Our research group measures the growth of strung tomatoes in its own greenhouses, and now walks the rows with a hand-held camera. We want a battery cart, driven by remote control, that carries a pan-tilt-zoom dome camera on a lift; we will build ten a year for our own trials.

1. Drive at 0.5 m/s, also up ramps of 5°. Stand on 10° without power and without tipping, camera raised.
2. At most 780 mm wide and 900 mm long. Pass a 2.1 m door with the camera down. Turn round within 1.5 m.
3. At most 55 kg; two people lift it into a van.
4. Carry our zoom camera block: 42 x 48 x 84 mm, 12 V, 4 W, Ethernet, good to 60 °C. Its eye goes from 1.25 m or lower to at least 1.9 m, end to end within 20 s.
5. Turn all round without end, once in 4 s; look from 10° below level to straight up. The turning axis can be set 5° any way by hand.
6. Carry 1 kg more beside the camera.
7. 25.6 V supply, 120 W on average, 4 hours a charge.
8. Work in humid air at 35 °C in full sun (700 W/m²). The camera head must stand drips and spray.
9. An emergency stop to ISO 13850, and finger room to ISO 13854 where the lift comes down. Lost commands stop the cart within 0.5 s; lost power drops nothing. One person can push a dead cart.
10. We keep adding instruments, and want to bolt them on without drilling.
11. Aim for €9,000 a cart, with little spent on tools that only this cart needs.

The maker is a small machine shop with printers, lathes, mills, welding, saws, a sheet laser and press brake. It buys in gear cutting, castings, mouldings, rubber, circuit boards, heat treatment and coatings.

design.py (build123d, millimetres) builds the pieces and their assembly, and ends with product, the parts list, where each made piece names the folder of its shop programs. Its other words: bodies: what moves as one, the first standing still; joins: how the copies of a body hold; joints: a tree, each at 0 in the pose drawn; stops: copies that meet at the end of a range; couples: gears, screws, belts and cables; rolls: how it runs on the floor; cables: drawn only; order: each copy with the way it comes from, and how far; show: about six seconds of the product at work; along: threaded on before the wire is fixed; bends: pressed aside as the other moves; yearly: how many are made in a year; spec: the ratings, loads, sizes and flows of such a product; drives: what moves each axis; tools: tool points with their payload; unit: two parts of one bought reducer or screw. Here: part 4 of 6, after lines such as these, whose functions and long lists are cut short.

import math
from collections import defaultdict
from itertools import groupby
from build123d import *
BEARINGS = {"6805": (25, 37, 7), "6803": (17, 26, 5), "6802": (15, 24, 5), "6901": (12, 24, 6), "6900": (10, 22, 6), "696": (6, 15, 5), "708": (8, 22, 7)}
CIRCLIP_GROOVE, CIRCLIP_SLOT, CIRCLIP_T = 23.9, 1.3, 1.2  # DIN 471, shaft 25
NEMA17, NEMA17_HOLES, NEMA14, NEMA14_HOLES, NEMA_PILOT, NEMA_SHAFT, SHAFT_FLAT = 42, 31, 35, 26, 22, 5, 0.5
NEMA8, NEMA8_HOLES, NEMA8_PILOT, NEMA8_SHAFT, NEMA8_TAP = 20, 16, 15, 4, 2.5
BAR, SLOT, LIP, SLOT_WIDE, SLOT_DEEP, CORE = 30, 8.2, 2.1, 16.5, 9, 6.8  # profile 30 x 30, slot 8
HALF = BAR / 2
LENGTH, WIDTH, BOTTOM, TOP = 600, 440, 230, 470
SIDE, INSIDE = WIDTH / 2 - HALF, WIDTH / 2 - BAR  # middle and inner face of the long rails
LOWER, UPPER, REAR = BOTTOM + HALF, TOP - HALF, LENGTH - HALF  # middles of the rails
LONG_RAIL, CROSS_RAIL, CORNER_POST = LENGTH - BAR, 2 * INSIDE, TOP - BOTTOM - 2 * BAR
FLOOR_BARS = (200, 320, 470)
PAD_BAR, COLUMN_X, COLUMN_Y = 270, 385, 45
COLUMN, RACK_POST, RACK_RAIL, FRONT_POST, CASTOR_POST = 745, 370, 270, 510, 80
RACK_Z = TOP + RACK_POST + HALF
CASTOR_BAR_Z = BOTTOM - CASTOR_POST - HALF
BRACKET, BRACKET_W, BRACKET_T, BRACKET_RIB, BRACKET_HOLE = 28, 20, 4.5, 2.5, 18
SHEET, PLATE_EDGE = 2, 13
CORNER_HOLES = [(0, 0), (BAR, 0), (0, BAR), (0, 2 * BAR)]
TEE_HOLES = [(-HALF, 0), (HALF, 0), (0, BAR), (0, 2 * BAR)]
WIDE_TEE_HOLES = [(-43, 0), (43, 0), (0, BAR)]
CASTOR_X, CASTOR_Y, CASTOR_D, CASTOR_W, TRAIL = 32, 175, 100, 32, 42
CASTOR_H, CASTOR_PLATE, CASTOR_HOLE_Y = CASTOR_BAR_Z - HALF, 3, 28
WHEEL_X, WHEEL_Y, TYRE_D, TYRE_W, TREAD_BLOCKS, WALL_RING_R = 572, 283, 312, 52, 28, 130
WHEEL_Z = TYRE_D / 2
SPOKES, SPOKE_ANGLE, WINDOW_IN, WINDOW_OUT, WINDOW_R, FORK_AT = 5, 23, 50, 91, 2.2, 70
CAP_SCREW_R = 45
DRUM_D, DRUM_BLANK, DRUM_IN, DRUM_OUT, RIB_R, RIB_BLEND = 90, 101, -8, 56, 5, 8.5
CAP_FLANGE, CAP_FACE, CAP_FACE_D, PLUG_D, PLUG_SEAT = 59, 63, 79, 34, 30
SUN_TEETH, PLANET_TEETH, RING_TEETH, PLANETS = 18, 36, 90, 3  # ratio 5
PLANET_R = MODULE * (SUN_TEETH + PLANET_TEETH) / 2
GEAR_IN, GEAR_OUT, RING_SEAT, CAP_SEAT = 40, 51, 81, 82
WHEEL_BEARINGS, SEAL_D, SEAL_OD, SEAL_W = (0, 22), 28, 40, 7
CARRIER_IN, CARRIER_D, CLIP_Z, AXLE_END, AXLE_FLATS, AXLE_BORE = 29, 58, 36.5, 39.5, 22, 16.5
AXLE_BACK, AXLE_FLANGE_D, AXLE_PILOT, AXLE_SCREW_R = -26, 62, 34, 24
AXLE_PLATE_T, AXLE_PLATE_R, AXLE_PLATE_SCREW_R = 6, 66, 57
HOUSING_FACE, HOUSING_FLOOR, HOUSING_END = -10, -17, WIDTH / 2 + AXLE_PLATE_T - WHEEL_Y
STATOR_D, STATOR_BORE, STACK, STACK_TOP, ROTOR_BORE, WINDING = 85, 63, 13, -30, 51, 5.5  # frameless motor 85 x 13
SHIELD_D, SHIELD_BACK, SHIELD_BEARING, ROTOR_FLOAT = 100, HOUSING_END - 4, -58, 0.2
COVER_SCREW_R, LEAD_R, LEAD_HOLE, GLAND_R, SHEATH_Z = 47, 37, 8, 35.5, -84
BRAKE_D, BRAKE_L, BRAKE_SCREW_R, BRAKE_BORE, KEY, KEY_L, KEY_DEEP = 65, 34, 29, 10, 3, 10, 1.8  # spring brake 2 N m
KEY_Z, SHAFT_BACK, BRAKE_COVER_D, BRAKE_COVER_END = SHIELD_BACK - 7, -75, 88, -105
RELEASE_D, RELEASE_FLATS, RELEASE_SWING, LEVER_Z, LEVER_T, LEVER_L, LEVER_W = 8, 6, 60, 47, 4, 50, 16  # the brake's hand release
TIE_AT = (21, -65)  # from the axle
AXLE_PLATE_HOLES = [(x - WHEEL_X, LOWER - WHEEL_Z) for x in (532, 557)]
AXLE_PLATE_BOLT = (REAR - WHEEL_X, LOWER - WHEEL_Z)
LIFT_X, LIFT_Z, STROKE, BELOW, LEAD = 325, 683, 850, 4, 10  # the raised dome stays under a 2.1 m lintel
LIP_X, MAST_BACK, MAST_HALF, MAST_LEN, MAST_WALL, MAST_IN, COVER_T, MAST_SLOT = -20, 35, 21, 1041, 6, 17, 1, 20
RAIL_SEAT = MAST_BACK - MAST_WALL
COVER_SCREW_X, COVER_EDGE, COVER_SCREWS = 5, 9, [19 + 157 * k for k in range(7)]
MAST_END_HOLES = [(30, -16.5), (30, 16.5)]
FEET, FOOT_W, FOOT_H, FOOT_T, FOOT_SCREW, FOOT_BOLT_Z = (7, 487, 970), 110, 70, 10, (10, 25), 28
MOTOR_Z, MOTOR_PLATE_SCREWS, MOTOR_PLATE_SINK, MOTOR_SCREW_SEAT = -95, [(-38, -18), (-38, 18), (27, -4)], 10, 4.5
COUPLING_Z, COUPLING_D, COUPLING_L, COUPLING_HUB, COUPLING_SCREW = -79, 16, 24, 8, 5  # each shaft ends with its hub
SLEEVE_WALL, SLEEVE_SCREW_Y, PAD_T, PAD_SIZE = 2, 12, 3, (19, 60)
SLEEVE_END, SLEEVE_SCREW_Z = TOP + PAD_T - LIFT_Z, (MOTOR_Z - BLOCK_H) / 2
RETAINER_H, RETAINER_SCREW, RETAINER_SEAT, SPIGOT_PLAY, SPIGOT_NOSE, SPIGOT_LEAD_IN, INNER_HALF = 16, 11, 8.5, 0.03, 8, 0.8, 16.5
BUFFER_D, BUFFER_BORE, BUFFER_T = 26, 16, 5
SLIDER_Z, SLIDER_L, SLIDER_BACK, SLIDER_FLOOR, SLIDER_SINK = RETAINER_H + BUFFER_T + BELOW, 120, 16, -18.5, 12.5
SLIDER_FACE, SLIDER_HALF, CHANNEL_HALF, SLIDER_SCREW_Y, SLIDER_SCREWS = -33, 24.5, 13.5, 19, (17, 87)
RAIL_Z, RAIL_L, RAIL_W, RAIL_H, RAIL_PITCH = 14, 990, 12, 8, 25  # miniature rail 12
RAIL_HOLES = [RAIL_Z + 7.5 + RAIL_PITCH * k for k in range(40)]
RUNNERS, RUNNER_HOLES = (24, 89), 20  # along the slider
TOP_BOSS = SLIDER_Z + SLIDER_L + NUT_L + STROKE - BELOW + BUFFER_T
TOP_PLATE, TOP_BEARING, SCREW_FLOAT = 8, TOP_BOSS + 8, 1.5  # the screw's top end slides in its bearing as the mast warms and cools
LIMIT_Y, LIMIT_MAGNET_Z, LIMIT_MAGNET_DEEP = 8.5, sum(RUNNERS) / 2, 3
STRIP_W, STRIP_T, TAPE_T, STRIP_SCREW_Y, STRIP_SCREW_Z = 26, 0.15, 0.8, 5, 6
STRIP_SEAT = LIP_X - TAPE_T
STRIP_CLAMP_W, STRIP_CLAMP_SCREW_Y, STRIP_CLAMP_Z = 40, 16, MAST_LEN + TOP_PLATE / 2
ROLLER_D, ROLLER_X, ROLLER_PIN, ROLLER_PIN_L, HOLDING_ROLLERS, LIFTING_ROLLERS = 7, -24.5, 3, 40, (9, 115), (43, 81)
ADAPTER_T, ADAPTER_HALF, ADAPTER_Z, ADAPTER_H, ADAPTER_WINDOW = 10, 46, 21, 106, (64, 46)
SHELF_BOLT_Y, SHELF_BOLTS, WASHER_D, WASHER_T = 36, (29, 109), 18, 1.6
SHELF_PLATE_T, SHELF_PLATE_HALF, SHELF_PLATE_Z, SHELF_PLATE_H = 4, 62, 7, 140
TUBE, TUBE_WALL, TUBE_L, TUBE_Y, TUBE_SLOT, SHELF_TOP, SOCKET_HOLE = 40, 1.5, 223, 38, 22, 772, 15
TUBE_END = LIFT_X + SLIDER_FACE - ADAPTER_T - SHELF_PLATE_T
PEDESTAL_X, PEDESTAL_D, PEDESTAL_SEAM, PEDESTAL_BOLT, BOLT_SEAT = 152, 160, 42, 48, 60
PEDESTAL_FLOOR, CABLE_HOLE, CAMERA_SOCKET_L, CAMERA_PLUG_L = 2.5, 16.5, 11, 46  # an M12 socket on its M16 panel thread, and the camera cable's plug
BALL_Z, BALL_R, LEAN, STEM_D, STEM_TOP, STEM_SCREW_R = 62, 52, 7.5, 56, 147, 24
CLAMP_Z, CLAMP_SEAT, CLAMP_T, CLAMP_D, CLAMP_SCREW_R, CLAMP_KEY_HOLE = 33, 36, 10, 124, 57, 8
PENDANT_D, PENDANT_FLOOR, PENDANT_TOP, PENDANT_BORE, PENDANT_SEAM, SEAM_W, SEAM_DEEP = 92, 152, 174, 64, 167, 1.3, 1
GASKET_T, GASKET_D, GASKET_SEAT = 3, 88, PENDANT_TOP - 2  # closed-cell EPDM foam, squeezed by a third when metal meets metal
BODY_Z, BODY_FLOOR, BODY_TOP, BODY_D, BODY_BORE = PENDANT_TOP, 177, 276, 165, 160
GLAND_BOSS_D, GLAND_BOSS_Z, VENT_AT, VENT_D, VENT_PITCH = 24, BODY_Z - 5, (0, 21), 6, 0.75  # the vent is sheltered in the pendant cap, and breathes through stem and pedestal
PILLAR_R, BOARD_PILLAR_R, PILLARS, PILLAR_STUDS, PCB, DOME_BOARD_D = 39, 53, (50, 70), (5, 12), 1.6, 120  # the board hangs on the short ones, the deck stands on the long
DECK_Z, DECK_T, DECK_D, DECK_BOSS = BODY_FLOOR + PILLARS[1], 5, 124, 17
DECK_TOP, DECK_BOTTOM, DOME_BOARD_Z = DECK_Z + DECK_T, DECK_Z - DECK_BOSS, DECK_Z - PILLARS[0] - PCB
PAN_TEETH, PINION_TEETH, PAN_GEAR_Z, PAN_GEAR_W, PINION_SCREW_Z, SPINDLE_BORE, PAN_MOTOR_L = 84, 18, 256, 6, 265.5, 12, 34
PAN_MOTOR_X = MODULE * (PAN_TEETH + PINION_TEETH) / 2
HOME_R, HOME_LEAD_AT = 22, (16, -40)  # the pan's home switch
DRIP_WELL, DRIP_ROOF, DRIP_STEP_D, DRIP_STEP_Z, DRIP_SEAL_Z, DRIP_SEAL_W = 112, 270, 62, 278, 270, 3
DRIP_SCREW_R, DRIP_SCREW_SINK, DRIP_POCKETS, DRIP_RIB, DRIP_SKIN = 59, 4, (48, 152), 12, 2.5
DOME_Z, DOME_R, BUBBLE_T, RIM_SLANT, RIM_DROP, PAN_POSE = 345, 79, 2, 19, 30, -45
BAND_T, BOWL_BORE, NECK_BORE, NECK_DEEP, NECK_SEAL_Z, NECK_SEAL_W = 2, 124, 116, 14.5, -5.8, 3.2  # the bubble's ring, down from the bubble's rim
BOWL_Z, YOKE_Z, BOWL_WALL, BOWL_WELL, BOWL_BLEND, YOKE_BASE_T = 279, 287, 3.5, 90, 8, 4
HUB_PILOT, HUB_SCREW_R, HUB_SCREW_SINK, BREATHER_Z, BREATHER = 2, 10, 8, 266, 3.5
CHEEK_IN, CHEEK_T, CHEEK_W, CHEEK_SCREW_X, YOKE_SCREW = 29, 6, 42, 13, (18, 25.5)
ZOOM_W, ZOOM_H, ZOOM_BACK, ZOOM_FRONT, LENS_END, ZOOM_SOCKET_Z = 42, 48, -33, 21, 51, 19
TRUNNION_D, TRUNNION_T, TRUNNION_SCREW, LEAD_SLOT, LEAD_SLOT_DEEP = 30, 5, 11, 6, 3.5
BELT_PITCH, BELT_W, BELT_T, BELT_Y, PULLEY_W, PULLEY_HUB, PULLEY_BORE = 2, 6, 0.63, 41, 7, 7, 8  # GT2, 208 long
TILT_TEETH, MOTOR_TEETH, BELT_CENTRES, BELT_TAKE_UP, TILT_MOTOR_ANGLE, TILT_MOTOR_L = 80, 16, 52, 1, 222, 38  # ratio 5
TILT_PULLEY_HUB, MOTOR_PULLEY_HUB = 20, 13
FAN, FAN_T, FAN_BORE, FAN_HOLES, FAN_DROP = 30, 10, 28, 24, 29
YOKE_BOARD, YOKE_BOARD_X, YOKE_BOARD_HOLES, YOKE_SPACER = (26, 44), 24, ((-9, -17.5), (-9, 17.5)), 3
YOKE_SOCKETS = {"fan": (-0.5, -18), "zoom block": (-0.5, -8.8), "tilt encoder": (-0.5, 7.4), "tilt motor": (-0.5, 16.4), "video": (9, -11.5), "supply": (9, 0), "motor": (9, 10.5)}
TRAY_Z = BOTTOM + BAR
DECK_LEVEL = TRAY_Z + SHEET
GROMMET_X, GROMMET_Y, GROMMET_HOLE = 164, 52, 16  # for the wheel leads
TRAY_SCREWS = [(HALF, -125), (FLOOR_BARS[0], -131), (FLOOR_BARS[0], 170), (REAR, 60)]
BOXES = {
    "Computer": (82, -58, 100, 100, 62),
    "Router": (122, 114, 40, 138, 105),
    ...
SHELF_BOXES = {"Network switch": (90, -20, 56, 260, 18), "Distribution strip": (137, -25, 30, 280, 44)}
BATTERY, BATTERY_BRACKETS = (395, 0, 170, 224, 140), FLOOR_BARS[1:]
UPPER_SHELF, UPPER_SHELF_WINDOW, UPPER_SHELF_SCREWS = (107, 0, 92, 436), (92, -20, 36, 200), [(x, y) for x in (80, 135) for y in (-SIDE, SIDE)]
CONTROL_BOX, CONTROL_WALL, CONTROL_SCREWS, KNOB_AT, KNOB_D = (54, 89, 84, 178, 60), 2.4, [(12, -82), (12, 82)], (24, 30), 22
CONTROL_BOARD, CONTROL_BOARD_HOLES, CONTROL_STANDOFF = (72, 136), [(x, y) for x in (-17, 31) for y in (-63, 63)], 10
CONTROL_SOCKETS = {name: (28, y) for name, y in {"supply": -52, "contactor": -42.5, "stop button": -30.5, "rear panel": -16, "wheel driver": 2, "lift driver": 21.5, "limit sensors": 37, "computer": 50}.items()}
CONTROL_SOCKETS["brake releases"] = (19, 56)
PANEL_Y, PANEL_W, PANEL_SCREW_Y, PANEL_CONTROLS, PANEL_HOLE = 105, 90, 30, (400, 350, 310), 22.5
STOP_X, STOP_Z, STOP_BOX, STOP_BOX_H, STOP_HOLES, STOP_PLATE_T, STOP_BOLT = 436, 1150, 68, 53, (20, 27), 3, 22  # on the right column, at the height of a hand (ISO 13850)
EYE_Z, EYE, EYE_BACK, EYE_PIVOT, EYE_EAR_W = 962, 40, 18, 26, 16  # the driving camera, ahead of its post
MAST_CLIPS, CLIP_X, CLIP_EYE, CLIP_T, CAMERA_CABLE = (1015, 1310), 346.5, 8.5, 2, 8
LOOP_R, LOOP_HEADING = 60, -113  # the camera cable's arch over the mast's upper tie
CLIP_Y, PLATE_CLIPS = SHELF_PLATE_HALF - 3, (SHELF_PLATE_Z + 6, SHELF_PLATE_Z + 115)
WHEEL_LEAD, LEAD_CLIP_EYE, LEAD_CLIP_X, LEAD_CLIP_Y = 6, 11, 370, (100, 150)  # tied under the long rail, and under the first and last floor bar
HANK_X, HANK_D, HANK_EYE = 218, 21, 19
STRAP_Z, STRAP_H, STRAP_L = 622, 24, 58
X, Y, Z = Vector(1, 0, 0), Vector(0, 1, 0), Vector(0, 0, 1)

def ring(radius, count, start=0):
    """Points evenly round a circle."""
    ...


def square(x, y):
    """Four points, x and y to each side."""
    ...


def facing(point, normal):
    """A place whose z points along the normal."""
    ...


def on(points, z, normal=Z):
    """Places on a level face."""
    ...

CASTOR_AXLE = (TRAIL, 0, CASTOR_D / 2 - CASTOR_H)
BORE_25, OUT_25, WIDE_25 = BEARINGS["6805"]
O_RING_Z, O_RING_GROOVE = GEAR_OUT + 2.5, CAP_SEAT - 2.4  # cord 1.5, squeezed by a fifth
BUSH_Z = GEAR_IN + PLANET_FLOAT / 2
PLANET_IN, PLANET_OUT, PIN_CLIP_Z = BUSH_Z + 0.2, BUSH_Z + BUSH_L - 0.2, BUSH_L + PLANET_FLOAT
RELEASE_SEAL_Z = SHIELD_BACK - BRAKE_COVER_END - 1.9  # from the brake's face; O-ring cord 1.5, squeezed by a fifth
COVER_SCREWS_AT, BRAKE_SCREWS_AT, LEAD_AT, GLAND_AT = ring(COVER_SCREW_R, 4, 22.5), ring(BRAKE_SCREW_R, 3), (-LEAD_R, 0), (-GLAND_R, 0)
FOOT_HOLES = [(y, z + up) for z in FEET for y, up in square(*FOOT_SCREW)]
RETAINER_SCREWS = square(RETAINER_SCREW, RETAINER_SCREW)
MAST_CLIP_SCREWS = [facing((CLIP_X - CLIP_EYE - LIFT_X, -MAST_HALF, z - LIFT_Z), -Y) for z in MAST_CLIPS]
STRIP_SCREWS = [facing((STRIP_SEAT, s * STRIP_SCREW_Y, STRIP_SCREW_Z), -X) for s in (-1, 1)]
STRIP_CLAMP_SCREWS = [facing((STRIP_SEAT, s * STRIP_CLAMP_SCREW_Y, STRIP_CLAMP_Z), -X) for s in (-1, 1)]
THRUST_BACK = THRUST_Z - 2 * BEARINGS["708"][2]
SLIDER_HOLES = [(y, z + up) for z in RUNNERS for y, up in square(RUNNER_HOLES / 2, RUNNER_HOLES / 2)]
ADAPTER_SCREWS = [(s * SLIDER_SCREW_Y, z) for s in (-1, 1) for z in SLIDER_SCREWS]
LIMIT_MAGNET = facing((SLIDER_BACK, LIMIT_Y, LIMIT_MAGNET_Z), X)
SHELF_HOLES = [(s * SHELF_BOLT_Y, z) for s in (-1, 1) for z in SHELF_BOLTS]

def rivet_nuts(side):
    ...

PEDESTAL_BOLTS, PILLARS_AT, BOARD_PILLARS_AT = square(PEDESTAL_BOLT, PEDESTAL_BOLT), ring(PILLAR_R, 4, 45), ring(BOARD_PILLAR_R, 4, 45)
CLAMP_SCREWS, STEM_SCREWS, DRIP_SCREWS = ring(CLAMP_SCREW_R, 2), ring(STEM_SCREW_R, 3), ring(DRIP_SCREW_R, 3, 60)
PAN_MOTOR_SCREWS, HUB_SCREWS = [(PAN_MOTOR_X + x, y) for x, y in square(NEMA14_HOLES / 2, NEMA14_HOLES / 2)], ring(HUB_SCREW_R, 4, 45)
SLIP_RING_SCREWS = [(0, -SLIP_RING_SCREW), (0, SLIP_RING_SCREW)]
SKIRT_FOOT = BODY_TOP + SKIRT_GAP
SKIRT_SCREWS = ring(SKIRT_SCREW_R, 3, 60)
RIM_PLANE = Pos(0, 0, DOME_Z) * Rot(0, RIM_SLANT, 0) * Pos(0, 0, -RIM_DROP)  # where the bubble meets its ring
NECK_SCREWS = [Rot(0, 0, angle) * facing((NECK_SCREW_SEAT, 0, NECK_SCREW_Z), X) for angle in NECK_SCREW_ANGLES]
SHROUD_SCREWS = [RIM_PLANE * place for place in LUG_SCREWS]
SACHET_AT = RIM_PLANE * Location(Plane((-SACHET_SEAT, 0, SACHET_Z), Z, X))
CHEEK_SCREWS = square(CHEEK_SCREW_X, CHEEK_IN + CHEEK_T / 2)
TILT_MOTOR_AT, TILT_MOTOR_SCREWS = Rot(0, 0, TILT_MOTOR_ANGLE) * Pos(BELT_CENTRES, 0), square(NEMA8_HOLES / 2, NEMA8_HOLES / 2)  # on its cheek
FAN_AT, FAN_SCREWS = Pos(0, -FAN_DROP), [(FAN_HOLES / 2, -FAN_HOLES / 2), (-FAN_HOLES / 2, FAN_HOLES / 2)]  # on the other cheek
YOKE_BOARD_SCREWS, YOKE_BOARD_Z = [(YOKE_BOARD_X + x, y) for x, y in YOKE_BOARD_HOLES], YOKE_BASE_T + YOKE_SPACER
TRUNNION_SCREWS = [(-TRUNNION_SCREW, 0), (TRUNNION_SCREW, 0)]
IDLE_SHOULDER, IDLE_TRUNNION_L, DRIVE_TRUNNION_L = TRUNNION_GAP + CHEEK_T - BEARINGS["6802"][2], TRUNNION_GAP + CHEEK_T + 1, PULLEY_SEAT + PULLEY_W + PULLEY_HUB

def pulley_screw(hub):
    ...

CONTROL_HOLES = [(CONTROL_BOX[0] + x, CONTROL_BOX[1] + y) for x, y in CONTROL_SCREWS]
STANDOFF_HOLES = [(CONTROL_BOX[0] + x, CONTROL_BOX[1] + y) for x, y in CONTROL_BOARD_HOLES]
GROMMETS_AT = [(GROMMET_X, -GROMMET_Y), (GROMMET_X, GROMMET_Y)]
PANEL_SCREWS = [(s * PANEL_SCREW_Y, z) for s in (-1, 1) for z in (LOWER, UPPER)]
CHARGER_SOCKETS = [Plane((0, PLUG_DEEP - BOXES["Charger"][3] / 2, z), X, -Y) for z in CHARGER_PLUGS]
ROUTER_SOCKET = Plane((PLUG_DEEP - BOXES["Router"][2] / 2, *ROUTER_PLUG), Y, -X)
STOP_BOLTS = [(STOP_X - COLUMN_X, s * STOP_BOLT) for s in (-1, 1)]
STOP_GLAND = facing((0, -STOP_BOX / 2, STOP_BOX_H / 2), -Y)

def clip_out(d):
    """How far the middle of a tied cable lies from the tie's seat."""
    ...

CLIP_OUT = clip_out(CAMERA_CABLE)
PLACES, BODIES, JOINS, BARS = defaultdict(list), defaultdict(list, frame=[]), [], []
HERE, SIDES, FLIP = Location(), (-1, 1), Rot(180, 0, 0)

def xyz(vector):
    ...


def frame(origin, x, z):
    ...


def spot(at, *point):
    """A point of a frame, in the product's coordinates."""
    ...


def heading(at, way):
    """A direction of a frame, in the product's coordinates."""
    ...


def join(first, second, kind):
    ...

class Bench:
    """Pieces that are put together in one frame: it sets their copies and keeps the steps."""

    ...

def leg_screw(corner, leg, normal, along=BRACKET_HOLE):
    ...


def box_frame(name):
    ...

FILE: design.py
def lower_frame(cart):
    cart.bar("Front rail", (HALF, INSIDE, LOWER), -Y, CROSS_RAIL, end_bolts=True)
    for s in SIDES:
        cart.end_cap(cart.bar("Long rail", (0, s * SIDE, LOWER), X, LONG_RAIL, X), (0, s * SIDE, LOWER), -X)
    for x in (HALF, *FLOOR_BARS):
        if x > HALF:
            cart.bar("Cross rail", (x, -INSIDE, LOWER), Y, CROSS_RAIL)
        for s in SIDES:
            cart.bracket((x + HALF, s * INSIDE, LOWER), X, -s * Y)
    cart.bar("Axle rail", (REAR, -WIDTH / 2, LOWER), Y, WIDTH)
    cart.put("Tie bar", Z, 20, frame((WHEEL_X + TIE_AT[0], -WIDTH / 2, WHEEL_Z + TIE_AT[1]), X, Y))
    for s in SIDES:
        place = frame((WHEEL_X, s * WIDTH / 2 + (s > 0) * AXLE_PLATE_T, WHEEL_Z), X, -Y)
        seat = lambda x, z: facing((WHEEL_X + x, s * (WIDTH / 2 + AXLE_PLATE_T), WHEEL_Z + z), s * Y)
        cart.put("Axle plate", s * Y, 20, place)
        cart.slot_screw("Screw M6x14", AXLE_PLATE_T, [seat(*hole) for hole in AXLE_PLATE_HOLES])
        cart.screw("Screw M8x20", [seat(*AXLE_PLATE_BOLT)])
        cart.screw("Screw M5x16", [seat(*TIE_AT)])


def castor_bar(cart):
    beam = Bench()
    bar = beam.bar("Castor bar", (HALF, -WIDTH / 2, CASTOR_BAR_Z), Y, WIDTH)
    for s, side in zip(SIDES, ("left", "right")):
        end = frame((HALF, s * WIDTH / 2, CASTOR_BAR_Z), X, s * Y)
        join(beam.step(beam.set("Cap pin", end) + beam.set("Pinned end cap", end), s * Y, 20), bar, "press")
        place = Pos(CASTOR_X, s * CASTOR_Y, CASTOR_H)
        wheel = beam.set("Castor wheel", place * facing(CASTOR_AXLE, Y), body=f"{side} castor wheel")
        beam.step(beam.set("Castor plate", place) + beam.set("Castor fork", place, body=f"{side} castor") + wheel, -Z, 20)
        for y in (s * CASTOR_Y - CASTOR_HOLE_Y, s * CASTOR_Y + CASTOR_HOLE_Y):
            corner, under = (BAR, y, CASTOR_H), CASTOR_H - CASTOR_PLATE
            beam.slot_screw("Button screw M6x10", CASTOR_PLATE, on([(HALF, y)], under, -Z))
            beam.put("Corner bracket", X, 30, frame(corner, X, Z))
            beam.slot_screw("Screw M6x12", BRACKET_T, [leg_screw(corner, Z, X, HALF)])
            beam.screw("Screw M6x14", [leg_screw(corner, X, Z)])
            beam.screw("Nut M6", on([(BAR + BRACKET_HOLE, y)], under, -Z))
    beam.bar("Castor post", (HALF, 0, BOTTOM - CASTOR_POST), Z, CASTOR_POST)
    beam.post_bolt(CASTOR_BAR_Z, -Z)
    beam.plate("Wide tee plate", WIDE_TEE_HOLES, (0, 0, CASTOR_BAR_Z), Y, Z, -X)
    cart.add("castors", beam, -Z, 20)
    cart.post_bolt(LOWER, Z)
    cart.plate("Wide tee plate", WIDE_TEE_HOLES, (0, 0, LOWER), Y, -Z, -X)


def electrics(cart):
    tray, cover = Bench(), Bench(Pos(*CONTROL_BOX[:2], DECK_LEVEL))
    sheet = tray.put("Tray", Z, 10, Pos(0, 0, TRAY_Z))
    for place in on(GROMMETS_AT, TRAY_Z):
        join(tray.put("Grommet", Z, 10, place), sheet, "snap")
    tray.put("Board spacer", Z, 20, *on(STANDOFF_HOLES, DECK_LEVEL))
    tray.screw("Screw M3x6", on(STANDOFF_HOLES, TRAY_Z, -Z))
    tray.put("Control board", Z, 20, Pos(*CONTROL_BOX[:2], DECK_LEVEL + CONTROL_STANDOFF))
    tray.screw("Screw M3x6", on(STANDOFF_HOLES, DECK_LEVEL + CONTROL_STANDOFF + PCB))
    shell = cover.put("Control cover", Z, 10)
    for place in on(CONTROL_SCREWS, 0, -Z):
        join(cover.put("Insert M4", -Z, 12, place), shell, "press")  # melted in
    join(cover.put("Hole plug", -X, 12, facing((-CONTROL_BOX[2] / 2, *KNOB_AT), -X)), shell, "snap")
    tray.add("control cover", cover, Z, 70)
    tray.screw("Screw M4x8", on(CONTROL_HOLES, TRAY_Z, -Z))
    tray.boxes(BOXES, TRAY_Z)
    for plug, box, socket in zip(("White plug", "Black plug", "Black plug"), ("Charger", "Charger", "Router"), (*CHARGER_SOCKETS, ROUTER_SOCKET)):
        join(tray.put(plug, socket.z_dir, 15, box_frame(box) * Location(socket)), [box + "-1"], "press")  # plugged in, and held by its contacts
    cart.add("tray", tray, Z, 20)
    cart.slot_screw("Screw M6x10", SHEET, on(TRAY_SCREWS, DECK_LEVEL))
    cart.put("Battery", Z, 150, Pos(*BATTERY[:2], DECK_LEVEL))
    for x in BATTERY_BRACKETS:
        for s in SIDES:
            corner = (x, s * BATTERY[3] / 2, DECK_LEVEL)
            cart.put("Corner bracket", Z, 30, frame(corner, s * Y, Z))
            cart.slot_screw("Screw M6x14", BRACKET_T + SHEET, [leg_screw(corner, s * Y, Z)])
            cart.screw("Screw M6x12", [leg_screw(corner, Z, s * Y)])


def upper_frame(cart):
    top, shelf, panel = Bench(), Bench(), Bench(frame((LENGTH, PANEL_Y, 0), Y, X))
    for s in SIDES:
        for x, way in ((HALF, X), (REAR, -X)):
            cart.bar("Corner post", (x, s * SIDE, BOTTOM + BAR), Z, CORNER_POST)
            cart.bracket((x + way.X * HALF, s * SIDE, BOTTOM + BAR), way, Z)
    rear = top.bar("Rear rail", (REAR, -WIDTH / 2, UPPER), Y, WIDTH)
    rails = []
    for s in SIDES:
        top.end_cap(rear, (REAR, s * WIDTH / 2, UPPER), s * Y)
        rails.append(top.bar("Long rail", (0, s * SIDE, UPPER), X, LONG_RAIL))
        top.plate("Corner plate", CORNER_HOLES, (REAR, s * SIDE, TOP), -X, -s * Y, Z)
    top.bar("Cross rail", (COLUMN_X, -INSIDE, UPPER), Y, CROSS_RAIL)
    for s in SIDES:
        y = s * COLUMN_Y
        top.bracket((COLUMN_X - HALF, s * INSIDE, UPPER), -X, -s * Y)
        top.bar("Column", (COLUMN_X, y, TOP), Z, COLUMN)
        top.plate("Corner plate", CORNER_HOLES, (COLUMN_X - HALF, y, UPPER), s * Y, Z, -X)
        top.bar("Rack post", (REAR, y, TOP), Z, RACK_POST)
        for x in (COLUMN_X, REAR):
            top.bracket((x, y + s * HALF, TOP), s * Y, Z)
        top.bar("Rack rail", (COLUMN_X + HALF, y, RACK_Z), X, RACK_RAIL)
        top.bracket((REAR - HALF, y, RACK_Z - HALF), -X, -Z)
        top.plate("Corner plate", CORNER_HOLES, (COLUMN_X, y + s * HALF, RACK_Z), -Z, X, s * Y)
        top.plate("Tee plate", TEE_HOLES, (REAR, y + s * HALF, RACK_Z), X, -Z, s * Y)
    top.bar("Cross rail", (PAD_BAR, -INSIDE, UPPER), Y, CROSS_RAIL)
    top.bar("Front rail", (HALF, -INSIDE, UPPER), Y, CROSS_RAIL, -X, end_bolts=True)
    for s, rail in zip(SIDES, rails):
        top.end_cap(rail, (0, s * SIDE, UPPER), -X)
        for x, way in ((PAD_BAR, -X), (HALF, X)):
            top.bracket((x + way.X * HALF, s * INSIDE, UPPER), way, -s * Y)
    shelf.put("Upper shelf", Z, 10, Pos(0, 0, TOP - BAR - SHEET))
    shelf.boxes(SHELF_BOXES, TOP - BAR - SHEET)
    top.add("upper shelf", shelf, -Z, 60)
    top.slot_screw("Screw M6x10", SHEET, on(UPPER_SHELF_SCREWS, TOP - BAR - SHEET, -Z))
    cart.add("upper frame", top, Z, 30)
    for s in SIDES:
        cart.bracket((REAR - HALF, s * SIDE, TOP - BAR), -X, -Z, s * Y * 60)
        cart.plate("Corner plate", CORNER_HOLES, (HALF, s * WIDTH / 2, UPPER), X, -Z, s * Y)
    panel.put("Rear panel", Z, 10)
    for name, z in zip(("Reset button", "Main switch", "Charge socket"), PANEL_CONTROLS):
        panel.put(name, Z, 45, Pos(0, z, SHEET))
        panel.put("Panel nut", -Z, 45, Pos(0, z, 0) * FLIP)
    cart.add("rear panel", panel, X, 45)
    cart.slot_screw("Screw M6x10", SHEET, [panel.at * place for place in on(PANEL_SCREWS, SHEET)])


EYE_AT, STOP_AT = frame((0, 0, EYE_Z), Y, -X), frame((STOP_X, COLUMN_Y + HALF, STOP_Z), -X, Y)


def stop_station(cart):
    station, seat = Bench(STOP_AT), Pos(0, 0, STOP_PLATE_T)
    station.put("Stop plate", Z, 10)
    station.step(station.set("Stop box", seat) + station.set("Stop button", seat * Pos(0, 0, STOP_BOX_H)), Z, 15)
    station.screw("Screw M4x8", on(square(*STOP_HOLES), 0, -Z))
    station.put("Cable gland", -Y, 15, seat * STOP_GLAND)
    cart.add("stop button", station, Y, 20)
    cart.slot_screw("Screw M6x10", STOP_PLATE_T, [STOP_AT * place for place in on(STOP_BOLTS, STOP_PLATE_T)])


def front_post(cart):
    cart.end_cap(cart.bar("Front post", (HALF, 0, TOP), Z, FRONT_POST), (HALF, 0, TOP + FRONT_POST), Z)
    cart.post_bolt(UPPER, -Z)
    for s in SIDES:
        cart.bracket((HALF, s * HALF, TOP), s * Y, Z)
    cart.put("Camera bracket", -X, 20, EYE_AT)
    cart.slot_screw("Screw M6x10", SHEET, [EYE_AT * Pos(0, 0, SHEET)])
    cart.step(cart.set("Driving camera", EYE_AT) + cart.set("Driving camera front", EYE_AT), -X, 30)
    cart.screw("Screw M3x6", [EYE_AT * facing((s * (EYE / 2 + SHEET), 0, EYE_PIVOT), s * X) for s in SIDES])


def wheel_frame(s):
    return frame((WHEEL_X, s * WHEEL_Y, WHEEL_Z), X, s * Y)


def wheel_unit(cart, s, side):
    at, turning, spinning = wheel_frame(s), f"{side} wheel", f"{side} rotor"
    unit, rotor, back = Bench(at), Bench(at, spinning), Bench(at)
    wheel, cap = Bench(at * Rot(0, 0, SPOKE_ANGLE), turning), Bench(at * Rot(0, 0, SPOKE_ANGLE), turning)
    housing = unit.put("Motor housing", Z, 10)
    axle = unit.put("Axle", -Z, 100)
    unit.screw("Screw M4x12", on(ring(AXLE_SCREW_R, 4, 45), HOUSING_FACE - 4))
    stator = unit.step(unit.set("Stator") + unit.set("Windings") + unit.set("Hall board"), -Z, 40)
    join(stator, housing, "glue")
    unit.bearing("6803", Pos(0, 0, AXLE_BACK), -Z, 45, inner=spinning)
    shaft, hub = rotor.put("Rotor shaft", Z, 10), rotor.put("Rotor hub", -Z, 50)
    join(hub, shaft, "press")
    join(rotor.put("Magnet rotor", Z, 100), hub, "glue")
    unit.add(spinning, rotor, -Z, 115)
    shield = back.put("End shield", Z, 10)
    join(back.put("Motor lead bush", -Z, 10, *on([LEAD_AT], SHIELD_BACK, -Z)), shield, "press")
    back.bearing("6901", Pos(0, 0, SHIELD_BEARING), Z, 15, inner=spinning)
    unit.add(f"{side} end shield", back, -Z, 30)
    unit.put("Brake key", Y, 10, frame((0, BRAKE_BORE / 2 - KEY_DEEP, KEY_Z), Z, Y), body=spinning)
    seat = Pos(0, 0, SHIELD_BACK) * FLIP
    release = Bench(at * seat * Rot(0, 0, -RELEASE_SWING / 2), f"{side} brake release")
    release.steps = unit.steps
    unit.step(unit.set("Wheel brake", seat) + unit.set("Brake switch", seat) + unit.set("Wheel brake disc", seat, body=spinning) + release.set("Wheel brake cam"), -Z, 20)
    unit.screw("Screw M3x40", on(BRAKE_SCREWS_AT, SHIELD_BACK - BRAKE_L, -Z))
    release.put("Release O-ring", Z, 20, Pos(0, 0, RELEASE_SEAL_Z))
    unit.put("Brake cover", -Z, 65)  # cover and end shield go on with flange sealant
    unit.screw("Screw M3x16", on(COVER_SCREWS_AT, SHIELD_BACK - 3, -Z))
    unit.put("Cable gland", -Z, 15, *on([GLAND_AT], BRAKE_COVER_END, -Z))

    rim = wheel.put("Rim", Z, 10)
    join(wheel.put("Tyre", Z, 60), rim, "snap")  # levered over the flange; it grips by its stretch, and is drawn as fitted
    drum = wheel.put("Hub drum", Z, 30)
    join(drum, rim, "press")
    for z, way in zip(WHEEL_BEARINGS, (-Z, Z)):
        join(wheel.bearing("6805", Pos(0, 0, z), way, 40, inner="frame")[1], drum, "press")
    join(wheel.put("Lip seal", -Z, 15, Pos(0, 0, DRUM_IN)), drum, "press")
    join(wheel.put("Ring gear", Z, 25, Rot(0, 0, 180 / RING_TEETH - SPOKE_ANGLE)), drum, "press")
    unit.add(turning, wheel, Z, 65)
    spider = Bench(at)
    carrier = spider.put("Planet carrier", Z, 10)
    for place in on(ring(PLANET_R, PLANETS), GEAR_IN):
        join(spider.put("Planet pin", Z, 15, place), carrier, "press")
    unit.add(f"{side} carrier", spider, Z, 35)
    join(carrier, axle, "glue")
    unit.put("Circlip 25", Z, 25, Pos(0, 0, CLIP_Z))
    for k, (x, y) in enumerate(ring(PLANET_R, PLANETS), 1):
        planet = Bench(at * Pos(x, y, 0) * Rot(0, 0, 180 / PLANET_TEETH), f"{side} planet {k}")
        gear = planet.put("Planet", Z, 10)
        join(planet.put("Planet bush", Z, 15, Pos(0, 0, BUSH_Z)), gear, "press")
        unit.add(planet.body, planet, Z, 25)
    unit.put("Circlip 8", Z, 15, *[Pos(x, y, GEAR_IN + PIN_CLIP_Z) for x, y in ring(PLANET_R, PLANETS)])  # then 20 g of lithium grease go into the teeth
    lid = cap.put("Hub cap", Z, 10)
    cap.put("Cap O-ring", -Z, 10, Pos(0, 0, O_RING_Z))
    join(cap.put("Hub plug", Z, 10), lid, "press")
    unit.add(f"{side} hub cap", cap, Z, 15)
    closing = Bench(cap.at, turning)
    closing.screw("Screw M4x55", on(ring(CAP_SCREW_R, SPOKES), CAP_FLANGE))
    unit.steps += closing.steps
    cart.add(f"{side} wheel unit", unit, s * Y, 80)
    cart.screw("Screw M5x14", [at * place for place in on(ring(AXLE_PLATE_SCREW_R, 4, 45), HOUSING_END - AXLE_PLATE_T, -Z)], -s * Y * 80)
    release.steps = cart.steps
    release.put("Release lever", Z, 15, Pos(0, 0, LEVER_Z))
    release.screw("Nut M6", [Pos(0, 0, LEVER_Z + LEVER_T)])


LIFT_AT = Pos(LIFT_X, 0, LIFT_Z)
LIFT_MOTOR_L, LIFT_BRAKE_L = 48, 25
# The lower switch is home too. Each feels the magnet from 6 away, and so trips 4 before the rubber stop.
LIMIT_SWITCHES = [SLIDER_Z + LIMIT_MAGNET_Z + end for end in (-BELOW - 2, STROKE - BELOW + 2)]


def mast(cart):
    slide, foot, drive, head = (Bench(LIFT_AT) for _ in range(4))
    body = slide.put("Mast body", Z, 10)
    join(slide.put("Lead bush", X, 10, facing((MAST_BACK, 0, FEET[0]), X)), body, "press")
    for z in LIMIT_SWITCHES:
        join(slide.put("Magnetic switch", -X, 40, frame((RAIL_SEAT, LIMIT_Y, z), Y, -X)), body, "glue")
    carriages = slide.set("Carriage", *[Pos(0, 0, SLIDER_Z + z) for z in RUNNERS], body="lift")
    slide.step(slide.set("Rail") + carriages, -X, 40)
    for heights, shift in ((RAIL_HOLES[:6], 2 * SLIDER_L), (RAIL_HOLES[6:], 0)):  # the carriages are run up the rail for the screws under them
        slide.screw("Screw M3x8", [facing((RAIL_SEAT - RAIL_H + 4.5, 0, z), -X) for z in heights])
        slide.steps[-1] |= {"aside": {copy: [0, 0, shift] for copy in carriages}} if shift else {}
    carried, runner = (Bench(LIFT_AT * Pos(0, 0, SLIDER_Z), "lift") for _ in range(2))
    carried.steps = slide.steps
    slider = runner.put("Slider", Z, 10)
    join(runner.put("Magnet", X, 10, LIMIT_MAGNET * Pos(0, 0, -LIMIT_MAGNET_DEEP)), slider, "glue")
    screw = slide.set("Ball screw", body="ball screw")
    runner.step(screw + runner.set("Ball nut", Pos(0, 0, SLIDER_L)), Z, 2 * SLIDER_L)  # the nut is tightened on the bench, where a spanner swings freely
    carried.add("slider", runner, -X, 50)
    foot.put("Bearing block", Z, 10)
    for k in (0, 1):
        foot.bearing("708", Pos(0, 0, THRUST_BACK + k * BEARINGS["708"][2]), Z, 20, inner="ball screw")
    retainer = foot.put("Bearing retainer", Z, 20)
    foot.screw("Screw M3x16", on(RETAINER_SCREWS, RETAINER_SEAT))  # crosswise to 0.3 N m, in thread lock
    join(foot.put("Buffer", Z, 10, Pos(0, 0, RETAINER_H)), retainer, "glue")
    slide.add("mast foot block", foot, -Z, 90)
    slide.screw("Screw M4x40", on(MAST_END_HOLES, -32, -Z))
    slide.put("Lock nut", -Z, 60, Pos(0, 0, THRUST_BACK) * FLIP, body="ball screw")
    block = head.put("Top block", Z, 10)
    join(head.bearing("696", Pos(0, 0, TOP_BEARING), -Z, 20, inner="ball screw")[1], block, "glue")
    join(head.put("Buffer", -Z, 10, Pos(0, 0, TOP_BOSS - BUFFER_T)), block, "glue")
    slide.add("mast head", head, Z, 50)
    slide.screw("Screw M4x16", on(MAST_END_HOLES, MAST_LEN + TOP_PLATE))
    # Last the slider is tightened on its carriages, near the foot, where the screw has centred it.
    carried.screw("Screw M3x25", [facing((SLIDER_FLOOR + SLIDER_SINK, y, z), -X) for y, z in SLIDER_HOLES])
    slide.put("Mast foot", X, 20, *[frame((MAST_BACK, 0, z), Y, X) for z in FEET])
    slide.screw("Screw M4x12", [facing((MAST_BACK + FOOT_T - 4, y, z), X) for y, z in FOOT_HOLES])

    drive.put("Motor plate", Z, 10)
    flange, tail = Pos(0, 0, MOTOR_Z), Pos(0, 0, MOTOR_Z - LIFT_MOTOR_L)
    shaft = drive.set("Lift motor shaft", flange, body="ball screw") + drive.set("Lift brake disc", tail, body="ball screw")
    drive.step(drive.set("Lift motor", flange) + drive.set("Lift brake", tail) + drive.set("Lift encoder", tail * Pos(0, 0, -LIFT_BRAKE_L)) + shaft, -Z, 35)
    drive.screw("Screw M3x8", on(square(NEMA17_HOLES / 2, NEMA17_HOLES / 2), MOTOR_Z + MOTOR_SCREW_SEAT))
    coupling = drive.put("Coupling", Z, 35, Pos(0, 0, COUPLING_Z), body="ball screw")
    join(coupling, shaft, "clamp")
    join(coupling, screw, "clamp")
    slide.add("lift drive", drive, -Z, 40)
    slide.screw("Screw M4x40", on(MOTOR_PLATE_SCREWS, MOTOR_Z + MOTOR_PLATE_SINK, -Z))
    slide.put("Motor sleeve", -Z, 110)
    slide.screw("Screw M3x8", [facing((MAST_BACK, s * SLEEVE_SCREW_Y, SLEEVE_SCREW_Z), X) for s in SIDES])

    for s, name in zip(SIDES, ("Left mast cover", "Right mast cover")):
        side = Bench(LIFT_AT)
        cover = side.put(name, Z, 10)
        join(side.put("Magnetic tape", -X, 10, Pos(0, s * (MAST_SLOT + STRIP_W) / 4, 0)), cover, "glue")
        slide.add(name.lower(), side, s * Y, 20)
        slide.screw("Button screw M3x4", [facing((COVER_SCREW_X, s * MAST_HALF, z), s * Y) for z in COVER_SCREWS])

    def rollers(heights):
        for z in heights:
            carried.put("Strip roller", -X, 15, facing((ROLLER_X, 0, z), Y))
            join(carried.put("Roller pin", -Y, 50, facing((ROLLER_X, -ROLLER_PIN_L / 2, z), Y)), slider, "press")

    rollers(LIFTING_ROLLERS)
    slide.put("Dust strip", -X, 25)
    rollers(HOLDING_ROLLERS)
    slide.screw("Button screw M3x6", [place * Pos(0, 0, STRIP_T) for place in STRIP_SCREWS])
    slide.put("Strip clamp", -X, 10, frame((STRIP_SEAT - STRIP_T, 0, STRIP_CLAMP_Z), Y, -X))
    slide.screw("Button screw M3x6", [place * Pos(0, 0, STRIP_T + SHEET) for place in STRIP_CLAMP_SCREWS])
    slide.put("Cable clip", -Y, 15, *[frame((CLIP_X - LIFT_X, -MAST_HALF, z - LIFT_Z), X, -Y) for z in MAST_CLIPS])
    slide.screw("Button screw M3x6", [place * Pos(0, 0, CLIP_T) for place in MAST_CLIP_SCREWS])
    pad = cart.put("Mast pad", Z, 10, Pos(PAD_BAR + HALF - PAD_SIZE[0] / 2, 0, TOP))
    join(pad, [f"Cross rail-{1 + [at.position.X for at in PLACES['Cross rail']].index(PAD_BAR)}"], "glue")
    cart.add("mast", slide, -X, 40)
    cart.slot_screw("Screw M6x16", FOOT_T, [facing((LIFT_X + MAST_BACK, y, LIFT_Z + z + up), -X) for z in FEET[:2] for y, up in square(COLUMN_Y, FOOT_BOLT_Z)])


PEDESTAL_AT = Pos(PEDESTAL_X, 0, SHELF_TOP)
HEAD_AT = PEDESTAL_AT * Pos(0, 0, BALL_Z) * Rot(0, LEAN, 0) * Pos(0, 0, -BALL_Z)
PAN_AT = HEAD_AT * Rot(0, 0, PAN_POSE)
TILT_AT = PAN_AT * Pos(0, 0, DOME_Z)
PLATE_AT = frame((TUBE_END + SHELF_PLATE_T, 0, LIFT_Z), -Y, -X)


def shelf(cart):
    lift, weldment, swivel = Bench(body="lift"), Bench(body="lift"), Bench(PEDESTAL_AT, "lift")
    lift.steps = cart.steps
    adapter = frame((LIFT_X + SLIDER_FACE, 0, LIFT_Z), -Y, -X)
    lift.put("Adapter", -X, 20, adapter)
    lift.screw("Screw M4x16", [adapter * place for place in on([(y, SLIDER_Z + z) for y, z in ADAPTER_SCREWS], ADAPTER_T - 4.5)])
    plate = weldment.put("Shelf plate", -X, 10, PLATE_AT)
    for s, name in zip(SIDES, ("Left shelf tube", "Right shelf tube")):
        join(weldment.put(name, -X, 20, Pos(TUBE_END, s * TUBE_Y, SHELF_TOP - TUBE / 2)), plate, "weld")
    for s, name in zip(SIDES, ("Left shelf tube", "Right shelf tube")):
        for place in rivet_nuts(s):  # set once the shelf is welded and plated
            join(weldment.put("Rivet nut", s * Y, 15, PLACES[name][0] * place), [name + "-1"], "press")
    clips = [PLATE_AT * Pos(CLIP_Y, z, 0) * FLIP for z in PLATE_CLIPS]
    weldment.put("Cable clip", X, 8, *clips)
    weldment.screw("Button screw M3x6", [place * Pos(-CLIP_EYE, 0, CLIP_T) for place in clips])
    lift.add("shelf", weldment, -X, 25)
    lift.put("Large washer", -X, 10, *[PLATE_AT * place for place in on(SHELF_HOLES, SHELF_PLATE_T)])
    lift.screw("Screw M6x14", [PLATE_AT * place for place in on(SHELF_HOLES, SHELF_PLATE_T + WASHER_T)])
    base = Bench(PEDESTAL_AT, "lift")
    base.put("Pedestal base", Z, 10)
    base.put("Camera socket", -Z, 20)
    base.put("Socket nut", Z, 15, Pos(0, 0, PEDESTAL_FLOOR))
    lift.add("pedestal base", base, Z, 20)
    swivel.put("Ball socket", Z, 10)
    ball = swivel.put("Ball stem", -Z, 120, PEDESTAL_AT.inverse() * HEAD_AT)
    join(swivel.put("Clamp ring", -Z, 30), ball, "clamp")
    swivel.screw("Screw M4x30", on(CLAMP_SCREWS, CLAMP_Z, -Z))
    lift.add("swivel", swivel, Z, 20)
    lift.screw("Screw M6x70", [PEDESTAL_AT * place for place in on(PEDESTAL_BOLTS, BOLT_SEAT)])
    lift.put("Nut M6", -Z, 50, *[PEDESTAL_AT * place for place in on(PEDESTAL_BOLTS, -TUBE_WALL, -Z)])
    lift.put("Camera plug", -Z, 40, PEDESTAL_AT * Pos(0, 0, -CAMERA_SOCKET_L))

def pan_unit():
    """Deck, motor and board are built and plugged together on the bench, where all is in reach, and go into the body as one."""
    deck, board, hollow = Bench(HEAD_AT, "lift"), Bench(HEAD_AT, "lift"), Bench(PAN_AT, "pan")
    plate = deck.put("Pan deck", Z, 10)
    for z, way in ((DECK_BOTTOM, -Z), (DECK_TOP - WIDE_25, Z)):
        deck.bearing("6805", Pos(0, 0, z), way, 15, inner="pan")
    flange = Pos(PAN_MOTOR_X, 0, DECK_Z)
    pinion = Pos(PAN_MOTOR_X, 0, 0)
    shaft = deck.set("Pan motor shaft", pinion * Pos(0, 0, DECK_Z), body="pan pinion")
    deck.step(deck.set("Pan motor", flange) + deck.set("Pan encoder", flange * Pos(0, 0, -PAN_MOTOR_L)) + shaft, -Z, 30)
    deck.screw("Sunk screw M3x8", on(PAN_MOTOR_SCREWS, DECK_TOP))
    deck.put("Pan pinion", Z, 20, pinion, body="pan pinion")
    deck.put("Set screw M3x4", X, 12, pinion * facing((6, 0, PINION_SCREW_Z), X), body="pan pinion")
    join(deck.put("Magnetic switch", Z, 10, frame((0, -HOME_R, DECK_TOP), Y, Z)), plate, "glue")
    join(deck.put("Lead bush", Z, 10, Pos(*HOME_LEAD_AT, DECK_TOP)), plate, "press")
    spindle = hollow.put("Pan spindle", Z, 10)
    join(hollow.put("Magnet", -Z, 40, Pos(0, -HOME_R, PAN_GEAR_Z)), spindle, "glue")
    sleeve = hollow.put("Slip ring sleeve", -Z, 12)
    join(sleeve, spindle, "press")
    deck.add("spindle", hollow, Z, 50)
    deck.put("Circlip 25", -Z, 15, Pos(0, 0, DECK_BOTTOM - CIRCLIP_T), body="pan")
    deck.put("Short pillar", -Z, 20, *on(BOARD_PILLARS_AT, DECK_Z, -Z))
    board.put("Dome board", Z, 10, Pos(0, 0, DOME_BOARD_Z))
    slip = board.set("Slip ring rotor", body="pan")
    board.step(board.set("Slip ring") + slip, Z, 15)
    join(slip, sleeve, "press")
    board.screw("Screw M3x6", on(SLIP_RING_SCREWS, DOME_BOARD_Z, -Z))
    deck.add("dome board", board, -Z, 40)
    deck.screw("Screw M4x8", on(BOARD_PILLARS_AT, DOME_BOARD_Z, -Z))
    return deck


def tilt_unit():
    """It is built and wired on the bench: the leads of zoom block, motor, encoder and fan are plugged into its own board."""
    yoke, zoom, idle, drive = Bench(TILT_AT, "pan"), Bench(TILT_AT, "tilt"), Bench(TILT_AT, "pan"), Bench(TILT_AT, "pan")
    cheeks = [frame((0, s * (CHEEK_IN + CHEEK_T), 0), s * X, -s * Y) for s in SIDES]
    sides = [frame((0, s * ZOOM_W / 2, 0), -s * X, s * Y) for s in SIDES]
    belt_level = Pos(0, 0, CHEEK_IN + CHEEK_T - BELT_Y)

    def pulley(bench, name, place, hub, bore, body):
        bench.put(name, Y, 20, place, body=body)
        screw = place * pulley_screw(hub) * Pos(0, 0, 4 - SHAFT_FLAT - (hub - bore) / 2)
        bench.put("Set screw M3x4", Plane(screw).z_dir, 12, screw, body=body)

    cheek = yoke.put("Motor cheek", Y, 10, cheeks[1])
    join(yoke.bearing("6900", cheeks[1], Y, 12, inner="tilt")[1], cheek, "glue")
    seat = cheeks[1] * TILT_MOTOR_AT
    flange = seat * Pos(0, 0, CHEEK_T) * FLIP
    shaft = drive.set("Tilt motor shaft", flange, body="tilt motor")
    drive.step(drive.set("Tilt motor", flange) + drive.set("Tilt encoder", flange * Pos(0, 0, -TILT_MOTOR_L)) + shaft, -Y, 10)
    pulley(drive, "Motor pulley", seat * belt_level, MOTOR_PULLEY_HUB, NEMA8_SHAFT, "tilt motor")
    yoke.add("tilt motor", drive, -Y, 25)
    yoke.screw("Screw M2x8", [seat * place for place in on(TILT_MOTOR_SCREWS, 0, -Z)])
    block, lens = zoom.set("Zoom block"), zoom.set("Zoom lens", facing((LENS_END - 3, 0, 0), X))
    join(lens, zoom.step(block + lens, Z, 10), "glue")  # by the block's maker
    for s, side, name in zip(SIDES, sides, ("Idle trunnion", "Drive trunnion")):
        zoom.put(name, s * Y, 10, side)  # the zoom block's lead is first threaded through the idle one
        zoom.screw("Screw M2.5x8", [side * place for place in on(TRUNNION_SCREWS, TRUNNION_T)])
    join(zoom.put("Spindle bush", -Y, 12, sides[0] * Pos(0, 0, IDLE_TRUNNION_L)), ["Idle trunnion-1"], "press")
    yoke.add("zoom block", zoom, -Y, 75)
    pulley(yoke, "Tilt pulley", frame((0, BELT_Y, 0), Z, Y), TILT_PULLEY_HUB, PULLEY_BORE, "tilt")
    yoke.steps.append({"put": yoke.set("Tilt belt", cheeks[1] * belt_level * Rot(0, 0, TILT_MOTOR_ANGLE)), "in_place": "wound"})
    cheek = idle.put("Yoke cheek", Y, 10, cheeks[0])
    join(idle.bearing("6802", cheeks[0], -Y, 12, inner="tilt")[1], cheek, "glue")
    idle.put("Dome fan", -Y, 10, cheeks[0] * FAN_AT * FLIP)
    idle.screw("Screw M3x16", [cheeks[0] * FAN_AT * place for place in on(FAN_SCREWS, -FAN_T, -Z)])
    yoke.add("idle cheek", idle, -Y, 15)
    foot = Bench(PAN_AT * Pos(0, 0, YOKE_Z), "pan")
    base = foot.put("Yoke base", Z, 10)
    join(foot.put("Yoke bush", Z, 10, Pos(0, 0, YOKE_BASE_T)), base, "press")
    foot.put("Yoke spacer", Z, 10, *on(YOKE_BOARD_SCREWS, YOKE_BASE_T))
    foot.put("Yoke board", Z, 10, Pos(YOKE_BOARD_X, 0, YOKE_BOARD_Z))
    foot.screw("Screw M3x8", on(YOKE_BOARD_SCREWS, YOKE_BOARD_Z + PCB))
    yoke.add("yoke base", foot, -Z, 15)
    yoke.screw("Sunk screw M3x10", on(CHEEK_SCREWS, YOKE_Z - DOME_Z, -Z))
    return yoke


def dome_camera(cart):
    fixed, body, drip = (Bench(HEAD_AT, "lift") for _ in range(3))
    pan, shell, cover = (Bench(PAN_AT, "pan") for _ in range(3))
    fixed.steps = pan.steps = cart.steps
    fixed.put("Pendant cap", Z, 15)
    fixed.screw("Screw M4x12", on(STEM_SCREWS, PENDANT_FLOOR))
    fixed.put("Body gasket", Z, 10, Pos(0, 0, GASKET_SEAT))
    body.put("Camera body", Z, 10)
    body.put("Cable gland", -Z, 15, *on([(0, 0)], GLAND_BOSS_Z, -Z))
    body.put("Vent", -Z, 15, *on([VENT_AT], BODY_Z, -Z))
    fixed.add("camera body", body, Z, 35)
    fixed.put("Long pillar", Z, 20, *on(PILLARS_AT, BODY_FLOOR))  # to 0.5 N m, in thread sealant
    fixed.add("pan deck", pan_unit(), Z, 90)  # the lead from the gland is plugged in above the rim; its slack coils under the board
    fixed.screw("Screw M4x12", on(PILLARS_AT, DECK_TOP))
    lid = drip.put("Drip ring", Z, 10)
    drip.put("Body O-ring", -Z, 25, Pos(0, 0, DRIP_SEAL_Z + DRIP_SEAL_W / 2))
    join(drip.put("Lip seal", Z, 15, Pos(0, 0, DRIP_STEP_Z) * FLIP), lid, "press")
    fixed.add("drip ring", drip, Z, 45)
    fixed.put("Sealing screw M3x25", Z, 40, *on(DRIP_SCREWS, BODY_TOP - DRIP_SCREW_SINK))

    bowl = shell.put("Pan bowl", Z, 10)
    shell.put("Skirt", -Z, 35)
    shell.screw("Sunk screw M3x6", on(SKIRT_SCREWS, SKIRT_FOOT, -Z))
    join(shell.put("Spindle bush", Z, 10, Pos(0, 0, YOKE_Z)), bowl, "press")
    pan.add("bowl", shell, Z, 25)
    pan.screw("Screw M3x25", on(HUB_SCREWS, YOKE_Z - HUB_SCREW_SINK))
    pan.add("yoke", tilt_unit(), Vector(*heading(RIM_PLANE, Z)), 70)  # the slip ring's three plugs pass hub and base one by one, and go into the front of the yoke's board
    pan.screw("Screw M3x8", on(square(*YOKE_SCREW), YOKE_Z + YOKE_BASE_T), Z * 80)

    up = Plane(RIM_PLANE).z_dir
    band = cover.put("Bubble ring", up, 10, RIM_PLANE)
    cover.put("Bubble O-ring", -up, 12, RIM_PLANE * Pos(0, 0, NECK_SEAL_Z))
    rear = Bench(PAN_AT, "pan")
    shroud = rear.put("Rear shroud", up, 10)
    join(rear.put("Desiccant", Plane(SACHET_AT).z_dir, 15, SACHET_AT), shroud, "glue")  # it comes off with the bubble, under three screws, and is changed then
    cover.add("rear shroud", rear, up, 105)
    cover.put("Front shroud", up, 105)
    cover.screw("Sunk screw M3x8", SHROUD_SCREWS)
    join(cover.put("Bubble", up, 105, RIM_PLANE), band, "glue")  # neutral silicone, which doesn't craze it, fills the wedge round the collar: 1 thick, for the 0.1 that the two work
    pan.add("bubble", cover, up, 100)
    pan.screw("Sealing screw M3x6", [RIM_PLANE * place for place in NECK_SCREWS])


HANK_AT = frame((HANK_X, -WIDTH / 2, LOWER), X, -Y)


def lead_clips(s):
    """The ties of a wheel's lead, from the wheel on."""
    return [frame((FLOOR_BARS[-1] + LEAD_CLIP_EYE, s * LEAD_CLIP_Y[1], BOTTOM), X, -Z), frame((LEAD_CLIP_X, s * (SIDE + LEAD_CLIP_EYE), BOTTOM), s * Y, -Z),
            frame((FLOOR_BARS[0] - LEAD_CLIP_EYE, s * LEAD_CLIP_Y[0], BOTTOM), -X, -Z)]


def cable_fittings(cart):
    for name, places, eye in (("Lead clip", lead_clips(-1) + lead_clips(1), LEAD_CLIP_EYE), ("Hank tie", [HANK_AT], HANK_EYE)):
        cart.put(name, Plane(places[0]).z_dir, 15, *places)
        cart.slot_screw("Button screw M6x10", CLIP_T, [place * Pos(-eye, 0, CLIP_T) for place in places])
    strap = cart.set("Strap", Pos(COLUMN_X, -COLUMN_Y, STRAP_Z))
    cart.steps.append({"put": strap, "in_place": "tied"})
    join(strap, ["Column-1"], "tie")


CART = Bench()
lower_frame(CART)
castor_bar(CART)
electrics(CART)
upper_frame(CART)
wheel_unit(CART, -1, "left")
wheel_unit(CART, 1, "right")
mast(CART)
shelf(CART)
dome_camera(CART)
front_post(CART)
stop_station(CART)
cable_fittings(CART)


# ================================================================ cables


def cable(d, finish, *points):
    """A cable through points of the frame, or (body, point); at each it heads from the last to the next."""
    stations = [p if isinstance(p[0], str) else ("frame", p) for p in points]
    line = [Vector(*p) for _, p in stations]
    ways = [(b - a).normalized() for a, b in zip(line, line[1:])]
    ways = [(a + b).normalized() for a, b in zip(ways[:1] + ways, ways + ways[-1:])]
    return {"d": d, "finish": finish, "through": [[body, xyz(p), xyz(way)] for (body, _), p, way in zip(stations, line, ways)]}


def run(body, at, *points):
    return [(body, spot(at, *p)) for p in points]


def coil(start, long, wide, shift, turns):
    """Oval turns from start, each shifted beside the last."""
    start, long, wide, shift = (Vector(*v) for v in (start, long, wide, shift))
    angles = [k * math.pi / 3 for k in range(6 * turns + 1)]
    return [xyz(start + long * (1 - math.cos(a)) / 2 + wide * math.sin(a) / 2 + shift * a / math.tau) for a in angles]


def box_point(name, *point):
    return spot(box_frame(name), *point)


def fuse(x, side):
    """The terminal to one side of a fuse."""
    return box_point("Fuse block", x, 12 * side, BOXES["Fuse block"][4])


BLACK, RED, PALE, BLUE = "black rubber", "red plastic", "#d9dbd6 plastic", "#6f94d6 plastic"
BOARD_TOP = DECK_LEVEL + CONTROL_STANDOFF + PCB


def camera_cable():
    """PUR cable for constant flexing, at a radius of 60 or more. Between shelf and mast 770 hang free: enough for a turn of radius 80 at both ends of the stroke."""
    at_plate = [(TUBE_END + SHELF_PLATE_T + CLIP_OUT, -CLIP_Y, LIFT_Z + z + up) for z in PLATE_CLIPS for up in (-8, 8)]
    low, high = (Pos(CLIP_X, -MAST_HALF - CLIP_OUT, z) for z in MAST_CLIPS)
    arch = [spot(high * Rot(0, 0, LOOP_HEADING), LOOP_R - x, 0, z) for x, z in ring(LOOP_R, 24)[8::-1]]
    return cable(CAMERA_CABLE, BLACK, *run("lift", HERE, (PEDESTAL_X, 0, SHELF_TOP - CAMERA_SOCKET_L - CAMERA_PLUG_L), (PEDESTAL_X + 3, -4, 704), (175, -28, 662), (232, -45, 636), (278, -56, 654), *at_plate, (287, -61, 880)),
                 (288, -100, 963), (256, -204, 1095), (262, -226, 1198), (285, -190, 1290), (300, -136, 1341), *arch, spot(high, 0, 0, -16), spot(low, 0, 0, 8), spot(low, 0, 0, -8), spot(low, 1, -6, -30),
                 (358, -60, 945), (410, -80, 882), (527, -74, 795), (620, -64, 703), (650, -26, 626), (596, -12, 545), (532, -52, 488), (450, -130, 426), (300, -160, 414),
                 (170, -171, 410), (120, -171, 385), box_point("Power injector", 16, 0, 82))


def wheel_cables(s):
    """Phases, Hall sensors, brake and brake switch share one lead, tied three times under the frame."""
    at, tied = wheel_frame(s), [[spot(clip, 0, s * along, clip_out(WHEEL_LEAD)) for along in (10, -10)] for clip in lead_clips(s)]
    lead, gland = (lambda z: spot(at, *LEAD_AT, z)), (lambda z: spot(at, *GLAND_AT, BRAKE_COVER_END + z))
    grommet = [(GROMMET_X, s * GROMMET_Y, TRAY_Z + up) for up in (-8, 10)]
    return [
        cable(5, BLACK, lead(STACK_TOP - STACK - WINDING), lead(SHEATH_Z)),  # phases and Hall wires
        cable(WHEEL_LEAD, BLACK, lead(SHEATH_Z), gland(8), gland(-26), (533, s * 122, 160), (509, s * 99, 189), (486, s * 118, 218), *tied[0], (472, s * 188, 223), (436, s * 213, 222),
              *tied[1], (300, s * 212, 219), (228, s * 182, 215), (194, s * 136, 222), *tied[2], (183, s * 70, 225), (171, s * 56, 235), *grommet, (166, s * 51, 296), (180, s * 50, 312)),
        cable(2, RED, *run("frame", at, (-28, 16.5, -74), (-35, 10, -78), (-LEAD_R, 1.5, SHEATH_Z))),
        cable(2, BLUE, *run("frame", at, (0, 36, -49.5), (-18, 32, -51.5), (-30, 18, -51.5), (-LEAD_R, 3, -52))),
        cable(1.6, BLACK, *run("frame", at, (-26, 5, -98), (-31, 7.5, -98), (-35.5, 7.5, -94), (-LEAD_R, 5, -88.5), (-LEAD_R, 1.5, SHEATH_Z))),  # twin, from the switch's tags
    ]


def hank_strand(k, way):
    """One of the five strands of the mains lead in its tie, upward or downward."""
    x, y = ring(6.4, 5, 20)[k]
    return [spot(HANK_AT, x, way * along, clip_out(HANK_D) - y) for along in (-6, 6)]


def column_turn(k):
    """One turn of the coil that is strapped behind the left column; k spreads the turns."""
    y = -54 + k
    return [(446 - k, -68 - k / 2, 525), (430, y - 4, 590), (422, y, STRAP_Z), (422, y, 670), (415, y, 725 - k), (406, y, 670), (406, y, STRAP_Z), (408, -66, 596 - k),
            (386 + k, -72 - k / 2, 552), (412, -76 - k / 2, 490 + 2 * k)]


def control_lead(d, finish, socket, y, z, *points):
    """From a socket of the control board out through the notch in its cover."""
    x0, y0 = spot(Pos(*CONTROL_BOX[:2]), *CONTROL_SOCKETS[socket], 0)[:2]
    return cable(d, finish, (x0, y0, BOARD_TOP + 7), (x0 - 3, y0 - 4, BOARD_TOP + 24), (74, y + 4, BOARD_TOP + 24), (98, y, z + 6), (135, y, z), *points)


def yoke_plug(name, aside=0):
    x, y = YOKE_SOCKETS[name]
    return YOKE_BOARD_X + x, y + aside, YOKE_Z + YOKE_BOARD_Z + PCB + 6


CABLES = [
    camera_cable(), *wheel_cables(-1), *wheel_cables(1),
    # battery, main fuse, main switch, then the branch fuses and the contactor
    cable(5, RED, (440, 85, 410), (440, 95, 424), (442, 126, 415), (445, 140, 360), fuse(20, -1)),
    cable(5, RED, fuse(20, 1), (452, 164, 318), (485, 158, 328), (520, 135, 342), (550, 110, 350), (566, PANEL_Y + 4, PANEL_CONTROLS[1])),
    cable(5, RED, (566, PANEL_Y - 4, PANEL_CONTROLS[1] + 5), (540, 110, 362), (490, 140, 366), (410, 152, 356), (386, 150, 345), box_point("Contactor", 13, 0, 66)),
    cable(4, RED, box_point("Contactor", 13, 0, 62), (402, 143, 336), (424, 140, 322), fuse(4, -1)),
    cable(5, BLACK, (350, 85, 410), (352, 98, 424), (380, 124, 412), (432, 128, 350), box_point("Fuse block", 12, -18, 26)),
    # behind the contactor: the wheel driver, and the lift driver through its own fuse
    cable(5, RED, box_point("Contactor", -13, 0, 66), (352, 148, 350), (310, 130, 368), (260, 80, 365), box_point("Wheel driver", 20, 80, 80)),
    cable(5, BLACK, (350, 85, 410), (338, 84, 425), (300, 75, 415), (262, 55, 375), box_point("Wheel driver", 30, 65, 80)),
    cable(4, RED, box_point("Contactor", -13, 0, 62), (356, 168, 334), (380, 176, 332), (402, 168, 316), fuse(-20, 1)),
    cable(6, BLACK, fuse(-20, -1), (400, 124, 314), (330, 121, 314), (296, 100, 318), (289, 40, 322), (290, -100, 325), (330, -150, 312), (440, -165, 300), (520, -172, 305), box_point("Lift driver", -13, -76, 50)),
    # charge socket, and the charger's mains lead
    cable(5, BLACK, (566, PANEL_Y, PANEL_CONTROLS[2]), (545, 112, 314), (500, 150, 314), (465, 166, 300), box_point("Fuse block", 25, 12, 24)),
